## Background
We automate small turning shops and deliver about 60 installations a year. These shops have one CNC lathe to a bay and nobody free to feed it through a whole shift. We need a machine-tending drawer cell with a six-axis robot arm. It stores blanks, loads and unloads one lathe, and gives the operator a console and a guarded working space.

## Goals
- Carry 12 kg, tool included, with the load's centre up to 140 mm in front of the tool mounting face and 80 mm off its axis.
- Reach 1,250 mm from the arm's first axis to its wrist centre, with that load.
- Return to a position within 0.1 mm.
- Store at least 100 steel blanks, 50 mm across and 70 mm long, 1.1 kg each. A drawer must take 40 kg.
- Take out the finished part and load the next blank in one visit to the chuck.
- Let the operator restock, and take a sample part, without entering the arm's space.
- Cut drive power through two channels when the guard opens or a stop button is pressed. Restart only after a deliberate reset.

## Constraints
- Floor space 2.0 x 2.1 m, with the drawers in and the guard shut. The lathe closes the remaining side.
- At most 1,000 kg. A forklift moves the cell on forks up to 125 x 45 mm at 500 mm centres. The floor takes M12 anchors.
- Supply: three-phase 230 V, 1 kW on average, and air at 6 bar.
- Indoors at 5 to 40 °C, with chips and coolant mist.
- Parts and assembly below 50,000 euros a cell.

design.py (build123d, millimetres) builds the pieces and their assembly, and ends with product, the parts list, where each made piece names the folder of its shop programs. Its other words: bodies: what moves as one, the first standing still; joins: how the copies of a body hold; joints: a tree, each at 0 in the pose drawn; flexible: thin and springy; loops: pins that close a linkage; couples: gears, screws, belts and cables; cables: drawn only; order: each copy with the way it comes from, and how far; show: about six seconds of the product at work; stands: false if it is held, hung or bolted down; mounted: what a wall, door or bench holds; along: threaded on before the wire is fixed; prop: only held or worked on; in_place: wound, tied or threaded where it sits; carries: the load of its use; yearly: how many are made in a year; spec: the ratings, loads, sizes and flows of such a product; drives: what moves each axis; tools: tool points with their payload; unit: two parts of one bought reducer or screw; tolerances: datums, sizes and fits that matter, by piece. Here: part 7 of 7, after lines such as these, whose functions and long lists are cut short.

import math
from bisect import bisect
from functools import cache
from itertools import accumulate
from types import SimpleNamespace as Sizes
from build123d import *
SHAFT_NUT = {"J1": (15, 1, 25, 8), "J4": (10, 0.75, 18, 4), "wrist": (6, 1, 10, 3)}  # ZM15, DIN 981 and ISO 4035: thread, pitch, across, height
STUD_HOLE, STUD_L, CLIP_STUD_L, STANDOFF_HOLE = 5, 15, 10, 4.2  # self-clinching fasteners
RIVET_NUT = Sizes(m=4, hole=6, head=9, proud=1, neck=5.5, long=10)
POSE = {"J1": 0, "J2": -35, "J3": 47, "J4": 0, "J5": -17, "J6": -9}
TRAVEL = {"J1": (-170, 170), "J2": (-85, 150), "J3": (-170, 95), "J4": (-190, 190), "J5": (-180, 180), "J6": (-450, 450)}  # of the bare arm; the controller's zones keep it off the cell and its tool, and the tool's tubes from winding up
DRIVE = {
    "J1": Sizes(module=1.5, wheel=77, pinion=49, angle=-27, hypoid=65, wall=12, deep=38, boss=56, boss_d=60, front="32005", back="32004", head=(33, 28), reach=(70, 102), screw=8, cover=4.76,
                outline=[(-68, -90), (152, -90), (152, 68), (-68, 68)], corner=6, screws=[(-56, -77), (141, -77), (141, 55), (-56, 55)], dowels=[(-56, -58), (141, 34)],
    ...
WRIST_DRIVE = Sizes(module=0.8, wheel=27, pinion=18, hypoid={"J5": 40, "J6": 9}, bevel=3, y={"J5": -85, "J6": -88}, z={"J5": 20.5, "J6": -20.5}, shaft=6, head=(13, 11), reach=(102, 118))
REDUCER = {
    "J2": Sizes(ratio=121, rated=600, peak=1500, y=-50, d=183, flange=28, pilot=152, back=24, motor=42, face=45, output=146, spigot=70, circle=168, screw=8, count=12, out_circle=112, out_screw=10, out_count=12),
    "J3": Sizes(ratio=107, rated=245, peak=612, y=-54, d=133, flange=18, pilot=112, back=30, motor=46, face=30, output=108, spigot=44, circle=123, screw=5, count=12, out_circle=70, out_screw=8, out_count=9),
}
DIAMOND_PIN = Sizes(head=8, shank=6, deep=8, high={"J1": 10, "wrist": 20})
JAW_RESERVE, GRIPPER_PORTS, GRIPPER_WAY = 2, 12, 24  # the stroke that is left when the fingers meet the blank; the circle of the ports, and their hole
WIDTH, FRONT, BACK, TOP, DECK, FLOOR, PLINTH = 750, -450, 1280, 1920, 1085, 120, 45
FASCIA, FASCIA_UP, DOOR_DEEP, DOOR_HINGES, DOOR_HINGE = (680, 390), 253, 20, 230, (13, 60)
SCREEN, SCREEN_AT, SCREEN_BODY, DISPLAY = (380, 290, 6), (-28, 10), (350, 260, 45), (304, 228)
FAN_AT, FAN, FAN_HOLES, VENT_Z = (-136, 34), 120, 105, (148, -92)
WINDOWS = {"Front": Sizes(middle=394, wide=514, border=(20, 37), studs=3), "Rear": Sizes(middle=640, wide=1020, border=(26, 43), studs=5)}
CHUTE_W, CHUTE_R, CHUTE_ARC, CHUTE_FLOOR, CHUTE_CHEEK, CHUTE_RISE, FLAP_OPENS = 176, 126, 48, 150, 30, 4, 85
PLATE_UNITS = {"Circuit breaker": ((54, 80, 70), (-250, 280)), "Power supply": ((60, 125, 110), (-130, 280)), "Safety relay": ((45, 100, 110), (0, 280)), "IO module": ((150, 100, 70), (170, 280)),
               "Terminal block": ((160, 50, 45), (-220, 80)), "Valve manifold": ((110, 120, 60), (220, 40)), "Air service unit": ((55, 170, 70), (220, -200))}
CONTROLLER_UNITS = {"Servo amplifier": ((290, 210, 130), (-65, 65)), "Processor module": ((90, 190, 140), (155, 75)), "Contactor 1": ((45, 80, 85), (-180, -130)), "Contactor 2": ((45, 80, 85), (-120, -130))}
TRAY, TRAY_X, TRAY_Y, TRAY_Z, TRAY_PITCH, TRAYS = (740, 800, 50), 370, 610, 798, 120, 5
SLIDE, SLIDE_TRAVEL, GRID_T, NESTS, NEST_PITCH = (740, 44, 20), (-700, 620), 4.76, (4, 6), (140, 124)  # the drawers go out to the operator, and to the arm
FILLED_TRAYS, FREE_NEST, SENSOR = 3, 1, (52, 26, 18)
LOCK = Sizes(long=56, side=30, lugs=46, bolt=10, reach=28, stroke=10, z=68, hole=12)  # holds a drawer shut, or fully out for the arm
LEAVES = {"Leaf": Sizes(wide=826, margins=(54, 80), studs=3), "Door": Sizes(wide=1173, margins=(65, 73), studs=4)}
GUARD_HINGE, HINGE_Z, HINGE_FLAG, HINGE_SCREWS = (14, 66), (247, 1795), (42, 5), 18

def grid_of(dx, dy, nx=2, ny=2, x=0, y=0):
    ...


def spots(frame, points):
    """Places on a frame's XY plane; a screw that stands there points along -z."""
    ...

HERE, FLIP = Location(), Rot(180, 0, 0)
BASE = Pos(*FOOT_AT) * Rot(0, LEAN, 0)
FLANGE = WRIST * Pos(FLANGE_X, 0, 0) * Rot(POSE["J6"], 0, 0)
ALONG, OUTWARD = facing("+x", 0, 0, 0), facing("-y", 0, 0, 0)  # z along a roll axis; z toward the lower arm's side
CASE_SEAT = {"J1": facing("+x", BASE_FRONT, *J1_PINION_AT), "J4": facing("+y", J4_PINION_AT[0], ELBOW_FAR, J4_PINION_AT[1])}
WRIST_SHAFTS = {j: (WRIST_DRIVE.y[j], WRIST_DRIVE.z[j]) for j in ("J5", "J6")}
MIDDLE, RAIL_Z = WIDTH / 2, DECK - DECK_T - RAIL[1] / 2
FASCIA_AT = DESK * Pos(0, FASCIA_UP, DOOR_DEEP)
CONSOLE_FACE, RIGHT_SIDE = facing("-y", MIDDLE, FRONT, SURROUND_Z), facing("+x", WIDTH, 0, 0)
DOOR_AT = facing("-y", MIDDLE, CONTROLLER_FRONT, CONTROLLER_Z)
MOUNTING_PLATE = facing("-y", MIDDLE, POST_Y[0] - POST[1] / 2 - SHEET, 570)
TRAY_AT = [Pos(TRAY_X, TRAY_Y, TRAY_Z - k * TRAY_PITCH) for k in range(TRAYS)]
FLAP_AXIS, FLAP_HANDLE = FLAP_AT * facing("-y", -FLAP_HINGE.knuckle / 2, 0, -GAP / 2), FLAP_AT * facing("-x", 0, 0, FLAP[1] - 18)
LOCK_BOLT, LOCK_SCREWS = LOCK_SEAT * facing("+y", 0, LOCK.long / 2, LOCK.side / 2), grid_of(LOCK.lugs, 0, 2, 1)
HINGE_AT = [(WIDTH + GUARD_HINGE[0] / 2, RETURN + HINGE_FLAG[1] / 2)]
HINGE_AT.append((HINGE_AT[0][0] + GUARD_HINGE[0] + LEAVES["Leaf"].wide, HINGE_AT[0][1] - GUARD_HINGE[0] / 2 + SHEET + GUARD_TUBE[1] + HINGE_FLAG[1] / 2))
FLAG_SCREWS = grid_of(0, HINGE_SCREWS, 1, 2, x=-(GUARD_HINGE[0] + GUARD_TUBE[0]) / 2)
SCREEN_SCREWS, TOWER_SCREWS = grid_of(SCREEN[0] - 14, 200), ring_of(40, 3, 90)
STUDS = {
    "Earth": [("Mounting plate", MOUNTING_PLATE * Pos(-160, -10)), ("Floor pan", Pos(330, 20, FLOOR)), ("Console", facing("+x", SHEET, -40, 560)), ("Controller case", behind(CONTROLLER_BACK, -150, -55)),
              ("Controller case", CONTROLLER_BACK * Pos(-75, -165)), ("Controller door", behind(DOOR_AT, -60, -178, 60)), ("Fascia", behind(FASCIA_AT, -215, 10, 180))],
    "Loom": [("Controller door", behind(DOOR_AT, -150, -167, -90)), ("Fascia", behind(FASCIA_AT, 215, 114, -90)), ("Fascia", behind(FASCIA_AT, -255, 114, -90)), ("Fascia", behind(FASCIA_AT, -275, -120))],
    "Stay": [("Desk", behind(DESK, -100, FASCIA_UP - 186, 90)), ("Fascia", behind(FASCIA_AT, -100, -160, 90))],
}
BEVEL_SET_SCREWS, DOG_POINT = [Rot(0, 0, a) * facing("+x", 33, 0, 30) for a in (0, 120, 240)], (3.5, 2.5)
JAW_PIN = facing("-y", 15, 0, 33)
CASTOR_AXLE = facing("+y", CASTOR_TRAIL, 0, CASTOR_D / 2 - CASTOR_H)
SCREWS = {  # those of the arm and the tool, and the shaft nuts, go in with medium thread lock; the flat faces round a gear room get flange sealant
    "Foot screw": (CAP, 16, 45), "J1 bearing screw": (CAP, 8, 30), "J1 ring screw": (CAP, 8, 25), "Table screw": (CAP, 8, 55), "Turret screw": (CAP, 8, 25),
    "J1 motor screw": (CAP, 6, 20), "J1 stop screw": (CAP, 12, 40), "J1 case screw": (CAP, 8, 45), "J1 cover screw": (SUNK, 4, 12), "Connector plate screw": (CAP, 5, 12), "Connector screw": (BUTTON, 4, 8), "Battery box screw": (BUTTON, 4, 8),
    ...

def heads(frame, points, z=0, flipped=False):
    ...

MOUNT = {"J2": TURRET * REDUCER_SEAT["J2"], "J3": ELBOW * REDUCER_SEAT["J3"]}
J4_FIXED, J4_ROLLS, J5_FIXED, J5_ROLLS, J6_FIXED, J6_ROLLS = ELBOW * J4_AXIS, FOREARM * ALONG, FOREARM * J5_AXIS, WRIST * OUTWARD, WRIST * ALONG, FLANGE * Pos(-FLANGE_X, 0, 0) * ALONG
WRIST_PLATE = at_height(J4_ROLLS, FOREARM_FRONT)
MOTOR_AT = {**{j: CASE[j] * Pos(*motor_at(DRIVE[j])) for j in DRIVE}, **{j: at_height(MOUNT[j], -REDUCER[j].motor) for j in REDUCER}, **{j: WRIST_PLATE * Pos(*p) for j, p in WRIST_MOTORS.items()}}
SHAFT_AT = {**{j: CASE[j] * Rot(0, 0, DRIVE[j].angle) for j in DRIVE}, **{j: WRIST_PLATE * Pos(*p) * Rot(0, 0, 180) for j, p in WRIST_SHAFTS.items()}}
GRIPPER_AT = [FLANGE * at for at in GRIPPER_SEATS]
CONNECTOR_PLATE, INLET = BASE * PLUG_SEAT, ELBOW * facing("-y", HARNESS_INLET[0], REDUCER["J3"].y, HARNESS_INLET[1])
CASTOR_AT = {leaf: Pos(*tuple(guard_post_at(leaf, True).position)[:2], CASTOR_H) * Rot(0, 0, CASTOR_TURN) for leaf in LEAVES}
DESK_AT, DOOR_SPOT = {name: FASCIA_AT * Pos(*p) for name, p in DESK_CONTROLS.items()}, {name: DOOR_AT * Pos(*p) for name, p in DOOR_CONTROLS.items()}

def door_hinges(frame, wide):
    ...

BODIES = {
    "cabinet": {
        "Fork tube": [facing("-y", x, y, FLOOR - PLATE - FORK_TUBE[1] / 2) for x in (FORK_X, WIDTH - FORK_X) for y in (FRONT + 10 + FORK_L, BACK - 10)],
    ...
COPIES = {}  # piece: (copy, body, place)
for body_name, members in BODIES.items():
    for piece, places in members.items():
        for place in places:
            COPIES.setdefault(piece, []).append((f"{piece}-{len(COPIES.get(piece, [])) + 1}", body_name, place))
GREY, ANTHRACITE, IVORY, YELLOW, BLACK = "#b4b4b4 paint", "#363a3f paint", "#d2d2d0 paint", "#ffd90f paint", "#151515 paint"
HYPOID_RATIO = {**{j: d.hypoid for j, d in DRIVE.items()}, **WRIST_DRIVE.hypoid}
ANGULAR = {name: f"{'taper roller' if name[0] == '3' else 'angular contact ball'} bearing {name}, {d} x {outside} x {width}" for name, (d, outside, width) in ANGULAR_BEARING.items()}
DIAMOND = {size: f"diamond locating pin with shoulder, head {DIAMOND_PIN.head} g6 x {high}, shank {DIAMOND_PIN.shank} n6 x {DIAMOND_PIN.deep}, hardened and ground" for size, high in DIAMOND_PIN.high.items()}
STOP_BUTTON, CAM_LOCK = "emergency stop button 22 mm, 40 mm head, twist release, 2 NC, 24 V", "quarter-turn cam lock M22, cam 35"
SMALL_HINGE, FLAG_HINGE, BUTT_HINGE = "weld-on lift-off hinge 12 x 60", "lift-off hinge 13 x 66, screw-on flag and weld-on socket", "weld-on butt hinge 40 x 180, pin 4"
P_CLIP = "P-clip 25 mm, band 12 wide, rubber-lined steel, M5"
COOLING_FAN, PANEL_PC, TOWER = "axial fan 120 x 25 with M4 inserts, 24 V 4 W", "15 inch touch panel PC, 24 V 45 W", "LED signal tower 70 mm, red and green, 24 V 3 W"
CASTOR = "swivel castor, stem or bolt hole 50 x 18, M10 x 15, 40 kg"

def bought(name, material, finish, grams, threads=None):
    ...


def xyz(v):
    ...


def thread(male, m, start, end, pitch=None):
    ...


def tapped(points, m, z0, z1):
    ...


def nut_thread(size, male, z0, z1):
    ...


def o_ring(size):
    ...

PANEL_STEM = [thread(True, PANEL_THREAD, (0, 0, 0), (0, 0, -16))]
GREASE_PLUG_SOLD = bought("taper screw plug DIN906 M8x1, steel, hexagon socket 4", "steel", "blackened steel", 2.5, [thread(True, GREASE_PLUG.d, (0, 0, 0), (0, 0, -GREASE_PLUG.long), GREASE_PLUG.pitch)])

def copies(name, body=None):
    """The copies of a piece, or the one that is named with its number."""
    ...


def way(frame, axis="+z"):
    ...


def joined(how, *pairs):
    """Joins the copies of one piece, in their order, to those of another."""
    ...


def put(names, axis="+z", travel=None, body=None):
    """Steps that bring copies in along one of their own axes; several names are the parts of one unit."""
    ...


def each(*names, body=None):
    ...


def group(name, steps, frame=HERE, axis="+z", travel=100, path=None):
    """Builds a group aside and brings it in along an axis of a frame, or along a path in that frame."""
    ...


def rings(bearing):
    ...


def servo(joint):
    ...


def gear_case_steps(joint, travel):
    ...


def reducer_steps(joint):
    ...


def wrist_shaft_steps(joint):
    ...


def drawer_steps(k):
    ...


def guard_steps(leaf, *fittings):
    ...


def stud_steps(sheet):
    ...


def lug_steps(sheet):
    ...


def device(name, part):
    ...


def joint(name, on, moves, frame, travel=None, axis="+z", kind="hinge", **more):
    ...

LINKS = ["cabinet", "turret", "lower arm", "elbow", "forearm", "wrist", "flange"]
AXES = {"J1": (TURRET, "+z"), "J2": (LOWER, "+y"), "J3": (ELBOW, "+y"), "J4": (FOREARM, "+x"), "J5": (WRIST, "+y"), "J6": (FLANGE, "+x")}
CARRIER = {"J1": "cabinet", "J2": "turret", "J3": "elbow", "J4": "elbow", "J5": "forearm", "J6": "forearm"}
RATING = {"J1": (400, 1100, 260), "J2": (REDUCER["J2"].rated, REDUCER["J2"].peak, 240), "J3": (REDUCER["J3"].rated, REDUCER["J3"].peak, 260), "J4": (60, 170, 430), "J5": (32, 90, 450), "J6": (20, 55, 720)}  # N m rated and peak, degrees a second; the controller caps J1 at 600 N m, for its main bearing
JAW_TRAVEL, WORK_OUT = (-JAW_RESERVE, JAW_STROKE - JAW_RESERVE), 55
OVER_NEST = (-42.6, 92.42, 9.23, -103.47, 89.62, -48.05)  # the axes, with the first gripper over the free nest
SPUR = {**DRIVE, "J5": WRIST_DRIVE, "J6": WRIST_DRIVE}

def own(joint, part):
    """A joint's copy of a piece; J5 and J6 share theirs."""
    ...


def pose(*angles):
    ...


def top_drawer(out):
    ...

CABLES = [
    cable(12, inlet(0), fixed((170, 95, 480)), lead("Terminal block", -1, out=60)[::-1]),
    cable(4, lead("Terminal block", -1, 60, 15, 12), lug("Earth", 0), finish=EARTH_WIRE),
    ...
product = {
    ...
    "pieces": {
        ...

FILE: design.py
        "Service port": bought("USB service port with cover, 22 mm mounting", "PA6", "black plastic", 35, PANEL_STEM),
        "Door lock barrel": bought(CAM_LOCK, "zinc", "chrome", 38, PANEL_STEM),
        "Door lock cam": bought(CAM_LOCK, "zinc", "chrome", 32),
        "Door hinge pin": bought(SMALL_HINGE, "mild steel S235", GREY, 32),
        "Door hinge socket": bought(SMALL_HINGE, "mild steel S235", GREY, 21),
        "Fascia lock barrel": bought(CAM_LOCK, "zinc", "chrome", 38, PANEL_STEM),
        "Fascia lock cam": bought(CAM_LOCK, "zinc", "chrome", 32),
        "Fascia hinge pin": bought(SMALL_HINGE, "mild steel S235", GREY, 32),
        "Fascia hinge socket": bought(SMALL_HINGE, "mild steel S235", GREY, 21),
        "Flap hinge fixed leaf": bought(BUTT_HINGE, "mild steel S235", GREY, 75),
        "Flap hinge leaf": bought(BUTT_HINGE, "mild steel S235", GREY, 52),
        "Guard hinge pin": bought(FLAG_HINGE, "mild steel S235", ANTHRACITE, 80, [thread(False, 5, *((at * Pos(0, 0, s * HINGE_FLAG[1] / 2)).position for s in (1, -1))) for at in spots(OUTWARD, FLAG_SCREWS)]),
        "Guard hinge socket": bought(FLAG_HINGE, "mild steel S235", ANTHRACITE, 27),
        "Fan frame": bought(COOLING_FAN, "PBT-GF30", "black plastic", 100, tapped(grid_of(FAN_HOLES, FAN_HOLES), 4, 0, -25)),
        "Fan rotor": bought(COOLING_FAN, "PBT-GF30", "black plastic", 70),
        "Panel PC": bought(PANEL_PC, "aluminium", "#55555a paint", 3400, tapped(SCREEN_SCREWS, 4, 0, SCREEN[2] - 1)),
        "Touch screen": bought(PANEL_PC, "glass", "white plastic", 350),
        "Tower base": bought(TOWER, "aluminium", "#a9adc0 paint", 160, tapped(TOWER_SCREWS, 4, 0, 10)),
        "Tower terminal": bought(TOWER, "PC", "black plastic", 90),
        "Tower ring": bought(TOWER, "PC", "light grey plastic", 15),
        "Tower green lamp": bought(TOWER, "PC", "#14e020 plastic", 70),
        "Tower red lamp": bought(TOWER, "PC", "#c01010 plastic", 70),
        "Tower cap": bought(TOWER, "PC", "white plastic", 20),
        "Castor head": bought(CASTOR, "zinc steel", "zinc steel", 37, [thread(True, 10, (0, 0, 0), (0, 0, 15))]),
        "Castor fork": bought(CASTOR, "zinc steel", "zinc steel", 57),
        "Castor wheel": bought(CASTOR, "rubber", "grey", 32),
        "Interlock tongue": bought("coded actuator of a guard interlock", "stainless steel", "#9aa2c0 paint", 90),
        "Door catch": bought("magnetic door catch, 80 N", "zinc", "dark grey paint", 70),
        "J1 diamond pin": bought(DIAMOND["J1"], "hardened steel", "ground steel", 4),
        "Wrist diamond pin": bought(DIAMOND["wrist"], "hardened steel", "ground steel", 6),
        "J1 front bearing outer ring": bought(ANGULAR[DRIVE["J1"].front], "bearing steel", "ground steel", 45),
        "J1 front bearing inner ring": bought(ANGULAR[DRIVE["J1"].front], "bearing steel", "ground steel", 65),
        "J1 back bearing outer ring": bought(ANGULAR[DRIVE["J1"].back], "bearing steel", "ground steel", 40),
        "J1 back bearing inner ring": bought(ANGULAR[DRIVE["J1"].back], "bearing steel", "ground steel", 57),
        "J4 front bearing outer ring": bought(ANGULAR[DRIVE["J4"].front], "bearing steel", "ground steel", 13),
        "J4 front bearing inner ring": bought(ANGULAR[DRIVE["J4"].front], "bearing steel", "ground steel", 17),
        "J4 back bearing outer ring": bought(ANGULAR[DRIVE["J4"].back], "bearing steel", "ground steel", 9),
        "J4 back bearing inner ring": bought(ANGULAR[DRIVE["J4"].back], "bearing steel", "ground steel", 12),
        "Cross needle bearing": bought("drawn cup needle bearing HK1712, 17 x 23 x 12", "bearing steel", "ground steel", 12),
        "J1 wheel nut": bought("slotted precision shaft nut ZM15, M15 x 1, 25 x 8, with thread lock", "steel", "blackened steel", 18, nut_thread("J1", False, 0, SHAFT_NUT["J1"][3])),
        "J1 wheel spacer": bought("shim ring 20 x 28 x 1.5, DIN 988", "spring steel", "bare steel", 3.5),
        "J4 wheel nut": bought("slotted shaft nut KM0 M10 x 0.75, DIN 981, with thread lock", "steel", "blackened steel", 4, nut_thread("J4", False, 0, SHAFT_NUT["J4"][3])),
        "J4 wheel spacer": bought("shim ring 12 x 18 x 1.5, DIN 988", "spring steel", "bare steel", 1.7),
        "Wrist wheel nut": {"bought": "ISO4035 M6"},
        "Wrist wheel spacer": bought("steel spacer sleeve 8.2 x 11 x 7.5, ground faces", "steel", "ground steel", 2.5),
        "J1 motor O-ring": o_ring("J1"),
        "J1 grease plug": GREASE_PLUG_SOLD,
        "Base grease plug": GREASE_PLUG_SOLD,
        "J2 motor O-ring": o_ring("J2"),
        "J2 grease plug": GREASE_PLUG_SOLD,
        "J3 motor O-ring": o_ring("J3"),
        "J3 grease plug": GREASE_PLUG_SOLD,
        "J4 motor O-ring": o_ring("J4"),
        "J4 grease plug": GREASE_PLUG_SOLD,
        "Elbow grease plug": GREASE_PLUG_SOLD,
        "Wrist motor O-ring": o_ring("wrist"),
        "Wrist grease plug": GREASE_PLUG_SOLD,
        "Bevel set screw": bought("socket set screw with dog point M5 x 10, ISO 4028, with thread lock", "steel", "blackened steel", 1, [thread(True, 5, (0, 0, 0), (0, 0, DOG_POINT[1] - 10))]),
        "J1 stop sleeve": bought("steel spacer sleeve 13 x 20 x 18", "steel", "blackened steel", 26),
        "Console clinch nut": {"bought": "CLINCH M6"},
        "Plinth clinch nut": {"bought": "CLINCH M5"},
        "Unit clinch nut": {"bought": "CLINCH M4"},
        "Controller clinch nut": {"bought": "CLINCH M4"},
        "Grid clinch nut": {"bought": "CLINCH M4"},
        "Grid stud": {"bought": f"STUD M5x{STUD_L}"},
        "Grid nut": {"bought": "ISO4032 M5"},
        "Pull clinch nut": {"bought": "CLINCH M4"},
        "Connector clinch nut": {"bought": "CLINCH M4"},
        "Door rivet nut": bought("blind rivet nut M4, flat head, sheet 0.5-3, steel", "steel", "zinc steel", 1.3, tapped([(0, 0)], RIVET_NUT.m, -RIVET_NUT.neck, -RIVET_NUT.long)),
        "Loom clip": {**bought(P_CLIP, "zinc steel", "zinc steel", 9), "flexible": True},
        "Loom clip liner": {**bought(P_CLIP, "rubber", "black rubber", 2.5), "flexible": True},
        "Stay eye": bought("swaged eye M5 for 2 mm wire rope", "stainless steel", "stainless steel", 2.5),
        "Deck trim": bought("edge protector strip for 10 mm plate, cut to length", "rubber", "black rubber", 10),
        "Plate trim": bought("edge protector strip for 2 mm sheet, cut to length", "rubber", "black rubber", 7),
        "Lathe socket": bought("keyed circular panel socket M22, 19 poles, 24 V, with cap", "zinc", "chrome", 45, PANEL_STEM),
        "Harness tie": bought("black UV-stabilised cable tie, 4.8 wide, 220 N, closed on 28", "pa66", "black plastic", 1.45),
        "Clamp spacer": bought("compression limiter sleeve M6 x 10, outside 8", "steel", "zinc steel", 1.4),
        "Handle spacer": bought("aluminium round spacer M6 x 20, plain, outside 12", "aluminium", "aluminium", 4.4),
        "Hinge spacer": bought("aluminium round spacer M5 x 20, plain, outside 10", "aluminium", "aluminium", 3.1),
        "Tower grommet": bought("rubber grommet for a 12 mm hole, 12 x 8, 2 mm panel", "rubber", "black rubber", 0.95),
        "Earth terminal": bought("crimp ring terminal M5 for 2.5 mm2", "copper", "tin", 1.5),
        "Earth washer": bought("toothed lock washer M5, DIN 6798", "spring steel", "zinc steel", 0.2),
        **{name: {"bought": f"{standard} M{m}x{length}"} for name, (standard, m, length) in SCREWS.items()},
    },
    "bodies": {name: [copy for all_ in COPIES.values() for copy, on, _ in all_ if on == name] for name in BODIES},
    "joins": [
        *joined("weld",  # MIG, and TIG on the thin panels
                ("Fork tube", "Floor pan"), ("Outrigger", "Fork tube"), ("Sill", "Floor pan"), ("Side sill", "Sill-1"), ("Side sill", "Sill-2"), ("Side sill", "Floor pan"), ("Controller rail", "Floor pan"), ("Front post", "Sill-1"), ("Rear post", "Sill-2"),
                ("Front post", "Side rail"), ("Rear post", "Side rail"), ("Cross rail", "Side rail-1"), ("Cross rail", "Side rail-2"),
                ("Riser wedge", "Deck"), ("Riser back", "Deck"), ("Riser wedge", "Riser back"), ("Riser wedge", "Riser plate"),
                ("End cap", "End panel"), *(("Loading panel", beam) for beam in ("Front post-1", "Side sill-1", "Side rail-1")), ("Hatch frame", "Console"), ("Hatch stud", "Hatch"),
                ("Desk", "Console"), ("Fascia hinge pin", "Desk"), ("Fascia hinge socket", "Fascia"), ("Front wall", "Wall cap"), ("Rear wall", "Wall cap"),
                ("Sample tray", "Sample flap"), ("Sample chute", "Sample tray"), ("Flap hinge leaf", "Sample flap"), ("Flap hinge fixed leaf", "Rear wall"),
                ("Controller floor", "Controller case"), ("Door hinge pin", "Controller case"), ("Door hinge socket", "Controller door"), ("Guard hinge socket", "Hinge post"),
                *(pair for n, leaf in enumerate(LEAVES, 1) for post in (f"Hinge post-{n}", f"{leaf} post") for pair in ((f"{leaf} rail", post), (post, f"{leaf} skin"))),
                *(pair for n, leaf in enumerate(LEAVES, 1) for pair in ((f"{leaf} rail", f"{leaf} skin"), (f"Castor leg-{n}", f"{leaf} post")))),
        *joined("glue", ("Touch screen", "Panel PC")),
        *joined("press", ("Surround stud", "Surround"), ("Leaf stud", "Leaf skin"), ("Door stud", "Door skin"), ("Grid stud", "Tray"), *((f"{wall} window stud", f"{wall} wall") for wall in WINDOWS),
                *((f"{use} stud-{n}", sheet) for use in STUDS for n, (sheet, _) in enumerate(STUDS[use], 1)),
                *((f"{name} clinch nut", sheet) for name, sheet in (("Console", "Console"), ("Plinth", "Floor pan"), ("Unit", "Mounting plate"), ("Controller", "Controller case"),
                                                                    ("Grid", "Tray"), ("Pull", "Tray"), ("Connector", "Connector plate"))),
                ("Board standoff", "Controller case"),
                ("J1 case dowel", "Base"), ("J1 diamond pin", "Base"), ("Wrist diamond pin", "Forearm"), ("J4 case dowel", "Elbow"), ("Turret dowel", "J1 table"), ("Wrist dowel", "Forearm"), ("Flange dowel", "Tool flange"),
                ("J1 seal", "Base"), ("J1 lower seal", "Base"), ("J4 rear seal", "J4 bath cover"), ("J4 seal", "J4 seal ring"), ("J5 seal", "Wrist body"), ("J6 seal", "J6 cap"), ("J6 rear seal", "Wrist housing"),
                ("J1 bearing inner ring", "J1 hub"), ("J6 bearing inner ring", "Tool flange"),  # a light push fit, clamped from the end
                ("Cross bearing inner ring", "Bevel pinion"), ("Cross bearing outer ring", "J5 hub"), ("Cross needle bearing", "J5 hub"),
                ("Bevel ring", "Tool flange"),  # warmed and shrunk on
                *((f"{j} {end} bearing {ring} ring", f"{j} {seat_}") for j in DRIVE for end in ("front", "back") for ring, seat_ in (("inner", "hypoid pinion"), ("outer", "gear case"))),
                *((f"Wrist {end} bearing outer ring", "Wrist body") for end in ("front", "back")),  # a push fit in H7, so that the front pair can float
                *((f"Wrist {end} bearing inner ring-{k}", f"{j} hypoid pinion") for n, j in enumerate(WRIST_SHAFTS, 1) for end in ("front", "back") for k in (2 * n - 1, 2 * n))),
        *joined("crimp", ("Door rivet nut", "Door post")),
        *joined("tie", ("Harness tie", "Harness clamp")),
        *joined("snap", *((own(j, "pinion circlip"), own(j, "motor rotor")) for j in SPUR), ("J6 ring circlip", "Bevel pinion")),
        *[[copy, f"Tray-{k + 1}", "rests"] for k in range(FILLED_TRAYS) for copy, _ in copies("Blank", f"drawer {k + 1}")],
    ],

    "joints": [
        *[joint(j, LINKS[k], LINKS[k + 1], frame, [end - POSE[j] for end in TRAVEL[j]], axis) for k, (j, (frame, axis)) in enumerate(AXES.items())],
        *[joint(f"{j} motor", CARRIER[j], f"{j} motor", MOTOR_AT[j]) for j in POSE],
        *[joint(f"{j} pinion", CARRIER[j], f"{j} pinion", SHAFT_AT[j]) for j in SPUR],
        joint("J6 cross shaft", "wrist", "J6 cross shaft", J5_ROLLS),
        *[joint(f"gripper {g}", "flange", f"gripper {g}", at, JAW_TRAVEL, kind="slide", after={f"workpiece {g}": WORK_OUT}) for g, at in enumerate(GRIPPER_AT, 1)],
        *[joint(f"gripper {g} jaw {k + 1}", "flange", f"gripper {g} jaw {k + 1}", at * Rot(0, 0, 120 * k), JAW_TRAVEL, "+x", "slide") for g, at in enumerate(GRIPPER_AT, 1) for k in range(3)],
        *[joint(f"workpiece {g}", "flange", f"workpiece {g}", at, (0, WORK_OUT), kind="slide", comes_out=True, holds_by=[f"Finger-{3 * g}", f"Workpiece-{g}"]) for g, at in enumerate(GRIPPER_AT, 1)],
        # The arm's hook or a hand moves a drawer once its lock has let go; the slides' stops end its travel
        *[joint(f"drawer lock {k}", "cabinet", f"drawer lock {k}", at * LOCK_BOLT, (0, LOCK.stroke), "-z", "slide") for k, at in enumerate(TRAY_AT, 1)],
        *[joint(f"{moves} {k}", on, f"{moves} {k}", at, [end / 2 for end in SLIDE_TRAVEL], "+x", "slide", after={f"drawer lock {k}": LOCK.stroke})
          for k, at in enumerate(TRAY_AT, 1) for on, moves in (("cabinet", "front slide"), ("cabinet", "rear slide"), (f"front slide {k}", "drawer"))],
        joint("guard leaf", "cabinet", "guard leaf", Pos(*HINGE_AT[0], HINGE_Z[0]), (-82, 44), lifts_off=True, holds_by="hand"),
        joint("guard door", "guard leaf", "guard door", Pos(*HINGE_AT[1], HINGE_Z[0]), (-170, 15), lifts_off=True, holds_by="hand"),
        *[joint(f"{leaf.lower()} castor fork", f"guard {leaf.lower()}", f"{leaf.lower()} castor fork", at) for leaf, at in CASTOR_AT.items()],
        *[joint(f"{leaf.lower()} castor wheel", f"{leaf.lower()} castor fork", f"{leaf.lower()} castor wheel", at * CASTOR_AXLE) for leaf, at in CASTOR_AT.items()],
        joint("fascia", "cabinet", "fascia", door_hinges(FASCIA_AT, FASCIA[0])[0], (0, 135), "-z", after={"fascia lock": 90}, lifts_off=True, holds_by="hand"),
        joint("fascia lock", "fascia", "fascia lock", DESK_AT["lock"], (0, 90)),
        joint("sample flap", "cabinet", "sample flap", FLAP_AXIS, (0, FLAP_OPENS), holds_by="hand"),
    ],
    "couples": [
        *[{"follows": f"{j} motor", "drive": j, "ratio": -r.ratio if j == "J2" else r.ratio, "between": [f"{j} reducer input-1", f"{j} reducer output-1"], "unit": True} for j, r in REDUCER.items()],
        # J5 turns the J6 train too, which the controller makes up for; these couples leave that out
        {"follows": "J6 cross shaft", "drive": "J6", "ratio": WRIST_DRIVE.bevel, "between": ["Bevel pinion-1", "Bevel ring-1"], "unit": True},
        *[{"follows": f"{j} pinion", "drive": "J6 cross shaft" if j == "J6" else j, "ratio": ratio, "between": [f"{j} hypoid pinion-1", f"{j} ring gear-1"], "unit": True} for j, ratio in HYPOID_RATIO.items()],
        *[{"follows": f"{j} motor", "drive": f"{j} pinion", "ratio": -d.wheel / d.pinion, "between": [own(j, "pinion"), own(j, "wheel")]} for j, d in SPUR.items()],
    ],
    "loops": [{"type": "slot", "between": [f"gripper {g} jaw {k + 1}", f"gripper {g}"], "at": xyz(pin.position), "axis": xyz(way(pin)), "along": xyz(way(pin * Rot(0, 0, -45), "+x"))}
              for g, at in enumerate(GRIPPER_AT, 1) for k in range(3) for pin in [at * Rot(0, 0, 120 * k) * Pos(0, 0, JAW_RESERVE) * JAW_PIN]],
    "drives": [
        *[{"joint": j, "by": [own(j, "motor stator"), own(j, "motor rotor")], "rated": rated, "peak": peak, "speed": speed, "brake": True, **({"with": "J5"} if j == "J6" else {})} for j, (rated, peak, speed) in RATING.items()],
        *[{"joint": f"gripper {g}", "by": [f"Gripper body-{g}", f"Gripper piston-{g}"], "rated": 1100, "peak": 1100, "speed": 60} for g in (1, 2)],
        *[{"joint": f"drawer lock {k + 1}", "by": [f"Drawer lock body-{k + 1}", f"Drawer lock bolt-{k + 1}"], "rated": 15, "peak": 15, "speed": 200} for k in range(TRAYS)],
    ],
    "tools": [{"on": "Tool flange-1", "at": xyz(FLANGE.position), "payload_kg": 12}],
    "cables": CABLES,
    "order": [
        *each("Fork tube"), *put("Outrigger", "+x"), *group("floor", [*each("Floor pan", "Plinth clinch nut"), *stud_steps("Floor pan")], travel=60),
        *put("Sill", "+y"), *put("Side sill", "+y", 70), *put("Controller rail", "+x"), *each("Front post", "Rear post"), *put("Side rail", "+y"), *put("Cross rail", "+y", 130), *put("Loading panel", "-x"),
        *put("Levelling foot", "-z"), *each("Floor gland", "Floor gland nut"), *lug_steps("Floor pan"),
        *put(["Slide cabinet rail", "Slide middle rail", "Slide drawer rail"]), *put("Slide screw", travel=40), *each("Drawer sensor", "Sensor screw"),
        *[step for k in reversed(range(TRAYS)) for step in drawer_steps(k)], *put(["Drawer lock body", "Drawer lock bolt"], "-z", 100), *put("Lock screw"),
        *group("deck", [*put("Deck"), *put("Riser wedge", "+y"), *put("Riser back", "+y", 80), *put("Riser plate")]), *each("Deck screw", "Deck trim"), *put("Deck gland", travel=40), *put("Deck gland nut"),
        *group("base", [
            *put("Base"), *put("J1 lower seal", travel=180), *put("Base grease plug"),
            *group("J1 bearing", [*put("J1 ring gear"), *put("J1 hub", travel=50), *put("J1 ring screw"), *put(rings("J1 bearing"))], BASE, travel=180), *each("J1 bearing screw"), *put("J1 seal", "-z"),
            *put("J1 diamond pin"), *gear_case_steps("J1", 240),
            *group("connector plate", [*put("Connector plate"), *each("Connector clinch nut", "Base connector", "Connector screw", "Battery box", "Battery box screw")], CONNECTOR_PLATE), *each("Connector plate screw", "J1 stop sleeve", "J1 stop screw"),
        ], BASE), *put("Foot screw"),
        *each("J1 table", "Table screw", "Turret dowel"), *put("Turret", travel=60), *put("Turret screw"), *reducer_steps("J2"),
        *put("Motor hood", "-z", 170), *put("Hood screw"),
        *put("Lower arm", travel=60), *put("J2 output screw"),
        *group("elbow", [
            *each("Elbow", "Elbow connector"), *reducer_steps("J3"), *put(rings("J4 bearing")), *put("J4 bearing screw"),
            *group("J4 seal", [*put("J4 seal ring"), *put("J4 seal", "-z")], J4_FIXED), *put("Seal ring screw"), *put("J4 spindle", travel=130), *put("J4 ring gear", "-z", 130), *put("Forearm", "+x"), *put("Forearm screw"),
            *gear_case_steps("J4", 150), *group("J4 bath cover", each("J4 bath cover", "J4 rear seal"), J4_FIXED, "-z", 50), *each("J4 bath screw", "Elbow grease plug"), *put("Bell cover", "-z"), *put("Bell cover screw"),
        ], MOUNT["J3"], "-z"), *each("J3 output screw", "J2 cap", "J3 cap", "Hub cap screw", "Harness clamp", "Clamp spacer", "Harness clamp screw"),
        {"put": [copy for copy, _ in copies("Harness tie")], "in_place": "tied"},
        *each("Wrist dowel", "Wrist diamond pin"),
        *group("wrist motors", [*put("Wrist motor plate"), *put("Wrist motor O-ring", "-z"), *put(servo("J5"), "-z", 40), *each("Wrist motor screw", "Wrist pinion", "Wrist pinion circlip")], WRIST_PLATE, travel=150),
        *group("wrist", [
            *each("Wrist body", "Wrist grease plug"), *put(rings("J5 bearing"), travel=60), *put("J5 bearing screw"), *put("J5 seal", "-z"),
            *group("J5 hub", [*put("J5 hub"), *put("Cross needle bearing", "-z"), *put(rings("Cross bearing")), *put("Bevel pinion", "-z", 90)], J5_ROLLS, "-z", 90),
            *group("wrist housing", [
                *put("Wrist housing"),
                *group("J6 spindle", [*put("Tool flange"), *put(rings("J6 bearing"), "-z", 100), *put("Bevel ring", "-z", 90), *put("Bevel set screw")], J6_FIXED, travel=110),
                *group("J6 cap", [*put("J6 cap"), *put("J6 seal", "-z")], J6_FIXED), *put("J6 cap screw"), *put("J6 rear seal", "-z"),
            ], J5_ROLLS, "-z"),
            *put("J5 ring gear", travel=60), *put("J5 hub screw"), *wrist_shaft_steps("J5"), *wrist_shaft_steps("J6"), *put("Wrist bearing shim", "-z"), *put("Bearing keeper", "-z"), *put("Wrist keeper screw, thread lock"),
            *put("Wrist wheel spacer", "-z"), *put("Wrist wheel", "-z"), *each("Wrist wheel nut", "J6 ring gear", "J6 ring circlip", "J5 cover", "J5 cover screw"),
        ], WRIST_PLATE), *put("Wrist inner screw"), *put("Wrist outer screw"),
        *put("Flange dowel"), *put("Tool bracket", "+x"), *put("Flange screw"), *put("Drawer hook", "-z"), *each("Hook screw", "Pusher", "Pusher screw"),
        *[step for g in (1, 2) for step in put([f"Gripper body-{g}", f"Gripper piston-{g}", *(f"Gripper jaw-{3 * g - k}" for k in range(3))])], *each("Gripper screw", "Finger", "Finger screw"), *put("Workpiece", travel=60),
        *group("mounting plate", [*each("Mounting plate", "Unit clinch nut", "Plate trim"), *stud_steps("Mounting plate"), *lug_steps("Mounting plate"), *each(*PLATE_UNITS, "Unit screw")], MOUNTING_PLATE, travel=200), *put("Mounting plate screw"),
        *group("controller", [
            *each("Controller case", "Controller clinch nut"), *stud_steps("Controller case"), *put("Controller floor", "-z"), *put("Door hinge pin", "-y"), *put("Board standoff", "-z"), *each("Cable gland", "Gland nut"), *lug_steps("Controller case"),
            *[step for name in (*CONTROLLER_UNITS, "Stop board") for step in put(name, travel=300)], *each("Controller unit screw", "Board screw"),
        ], HERE, "-y", 300), *put("Controller screw"),
        *group("controller door", [
            *put("Controller door"), *stud_steps("Controller door"), *put("Door hinge socket", "-x"), *lug_steps("Controller door"), *put(["Fan frame", "Fan rotor"], "-z"), *each("Fan screw", "Switch plate", "Controller stop legend"),
            *device("Mode switch", "knob"), *device("Start button", "cap"), *device("Controller stop", "head"), *device("Isolator", "knob"), *put("Service port", travel=60), *put("Door lock barrel"),
            *put("Door device nut", travel=50),
        ], DOOR_AT, path=[(0, 24, 0), (0, 0, 100)]), {"put": ["Door lock cam-1"], "path": [[0, 40, 0], [0, 0, 260]]}, *put("Controller lid", travel=40), *put("Controller lid screw"),
        *group("console", [
            *each("Console", "Console clinch nut"), *put("Hatch frame", "-z"), *stud_steps("Console"), *put("Desk"), *stud_steps("Desk"), *put("Fascia hinge pin", "-y"), *lug_steps("Console"), *lug_steps("Desk"),
            *group("surround", [*put("Surround"), *put("Surround stud", "-z")], CONSOLE_FACE), *each("Surround washer", "Surround nut"),
            *group("hatch", [*put("Hatch"), *put("Hatch stud", "-z")], RIGHT_SIDE), *each("Hatch washer", "Hatch nut"),
            *put("Guard hinge pin-1", "+y"), *put("Cabinet hinge screw-1"), *put("Cabinet hinge screw-2"),
            *group("fascia", [
                *put("Fascia"), *stud_steps("Fascia"), *put("Fascia hinge socket", "-x"), *lug_steps("Fascia"), *put(["Panel PC", "Touch screen"], travel=60), *each("Screen screw", "Emergency stop legend"),
                *device("Emergency stop", "head"), *device("Reset button", "cap"), *device("Main switch", "knob"), *put("Fascia lock barrel"), *put("Fascia device nut", travel=50),
            ], FASCIA_AT, path=[(0, 25, 0), (0, 0, 80)]), *put("Fascia lock cam", "-z"),
        ], HERE, "-y", 650), *put("Console screw"),
        *group("end panel", [*put("End panel"), *put("End cap", "-y", 260), *put("Lathe socket", travel=40), *put("Lathe socket nut")], HERE, "+y", 280), *put("End panel screw"), *put("Front plinth", "-y", 650), *put("End plinth", "+y", 280), *put("Plinth screw"),
        *group("enclosure", [
            *put("Rear wall"), *put("Front wall", "-y"), *put("Wall cap"),
            *group("sample flap", [*put("Sample flap"), *put("Sample tray", "+x"), *put("Sample chute")], HERE, "+x", 700), *put(["Flap hinge fixed leaf", "Flap hinge leaf"], "-x"), *each("Flap handle", "Flap handle screw"),
            *[step for wall in WINDOWS for step in put(f"{wall} window stud", "-z")],
            *[step for wall in WINDOWS for part in ("pane", "window frame", "window nut") for step in put(f"{wall} {part}", travel=160)],
            *put("Tower grommet"), *put(["Tower base-1", "Tower terminal-1", "Tower ring-1", "Tower green lamp-1", "Tower ring-2", "Tower red lamp-1", "Tower cap-1"]), *put("Tower screw"),
            *put("Guard hinge pin-2", "+y"), *put("Cabinet hinge screw-3"), *put("Cabinet hinge screw-4"),
        ], travel=900), *[{"put": [copy], "path": [[0, 0, 30], [math.copysign(130, MIDDLE - at.position.X), math.copysign(130, BACK / 2 - at.position.Y), 0]]} for copy, at in copies("Wall washer") + copies("Wall screw")],
        *guard_steps("Leaf", *put("Hinge spacer", "-z"), *put("Guard hinge pin", "+y", body="guard leaf"), *put("Leaf hinge screw")),
        *guard_steps("Door", *put("Handle spacer", "-z"), *each("Door handle", "Door handle screw", "Door rivet nut", "Interlock tongue", "Door catch", "Door fitting screw")),
    ],
    "show": [
        {"move": pose(-35, 50, 0, 0, 0, -30), "seconds": 0.6},
        {"move": pose(-33, 96.8, 9.6, 11.6, -5.1, -34.5), "seconds": 0.5},
        {"move": pose(-36.9, 103, 9.5, 10.1, -11.4, -36.5), "seconds": 0.2},
        {"move": pose(-37.2, 106.3, 7.5, 9.8, -12.8, -36.4), "seconds": 0.1},  # the hook drops into the top drawer's pull
        {"move": {"drawer lock 1": LOCK.stroke}, "seconds": 0.1},
        *[{"move": {**pose(*angles), **top_drawer(k * SLIDE_TRAVEL[1] / 5)}, "seconds": 0.2, "steady": True} for k, angles in enumerate([
            (-31.6, 100.7, 5.7, -2.1, -13.1, -20.7), (-27.3, 96.9, 2.5, -10.3, -15.4, -9.1), (-23.7, 94.6, -2.6, -14.5, -16.3, -1.2), (-20.5, 93.8, -9.9, -16.7, -12.6, 4.8), (-17.8, 94.4, -19, -19.5, -6.6, 10.9)], 1)],
        {"move": {"drawer lock 1": 0}, "seconds": 0.1},
        {"move": pose(-18, 91.7, -16.5, -20.1, -6.3, 11.2), "seconds": 0.1},
        {"move": pose(-22, 64, 5, -32, -1, 20), "seconds": 0.3},
        {"move": pose(-44.6, 73.7, 18.4, -102.3, 88.2, -58), "seconds": 0.45},
        {"move": pose(*OVER_NEST), "seconds": 0.2},
        {"move": pose(-41.45, 102, 2.7, -103.38, 89.86, -44.81), "seconds": 0.2},  # a part is set in a nest of the innermost row, let go and taken again
        {"move": {"gripper 1": JAW_TRAVEL[1]}, "seconds": 0.15},
        {"move": {"gripper 1": 0}, "seconds": 0.15},
        {"move": pose(*OVER_NEST), "seconds": 0.15},
        {"move": pose(-47.3, 46.8, 25.3, -97.6, 84.8, -79), "seconds": 0.35},
        {"move": pose(-45, 32, 8, -60, 60, -50), "seconds": 0.2},
        {"move": pose(75, 30, -5, 0, -10, 90), "seconds": 0.8},  # to the lathe's chuck
        {"move": {"J6": -90}, "seconds": 0.4},  # the grippers change places
        {"move": pose(0, 0, 0, 0, 0, 0), "seconds": 0.5},
    ],
    "tolerances": {  # the pins that set the J1 pinion to its ring
        piece: {"general": "ISO 2768-mK", "features": [{"at": xyz(at.position), "d": d, "size": "H7", "position": 0.04} for at, d in zip(heads(frame, DRIVE["J1"].dowels, z), sizes)]}
        for piece, frame, z, sizes in (("Base", CASE_SEAT["J1"], -5, (6, DIAMOND_PIN.shank)), ("J1 gear case", HERE, 5, (6, DIAMOND_PIN.head)))
    },
    "carries": [{"on": ["Grid plate-1"], "newtons": 500}],
    "stands": False,
    "mounted": [copy for copy, _ in copies("Outrigger")],  # each is held down by one of the site's M12 floor anchors
    "spec": {"grams": 800000, "volts": 230, "watts": 1000},  # the mass is an estimate: 145 kg of arm on a cell of this size, with its blanks
}
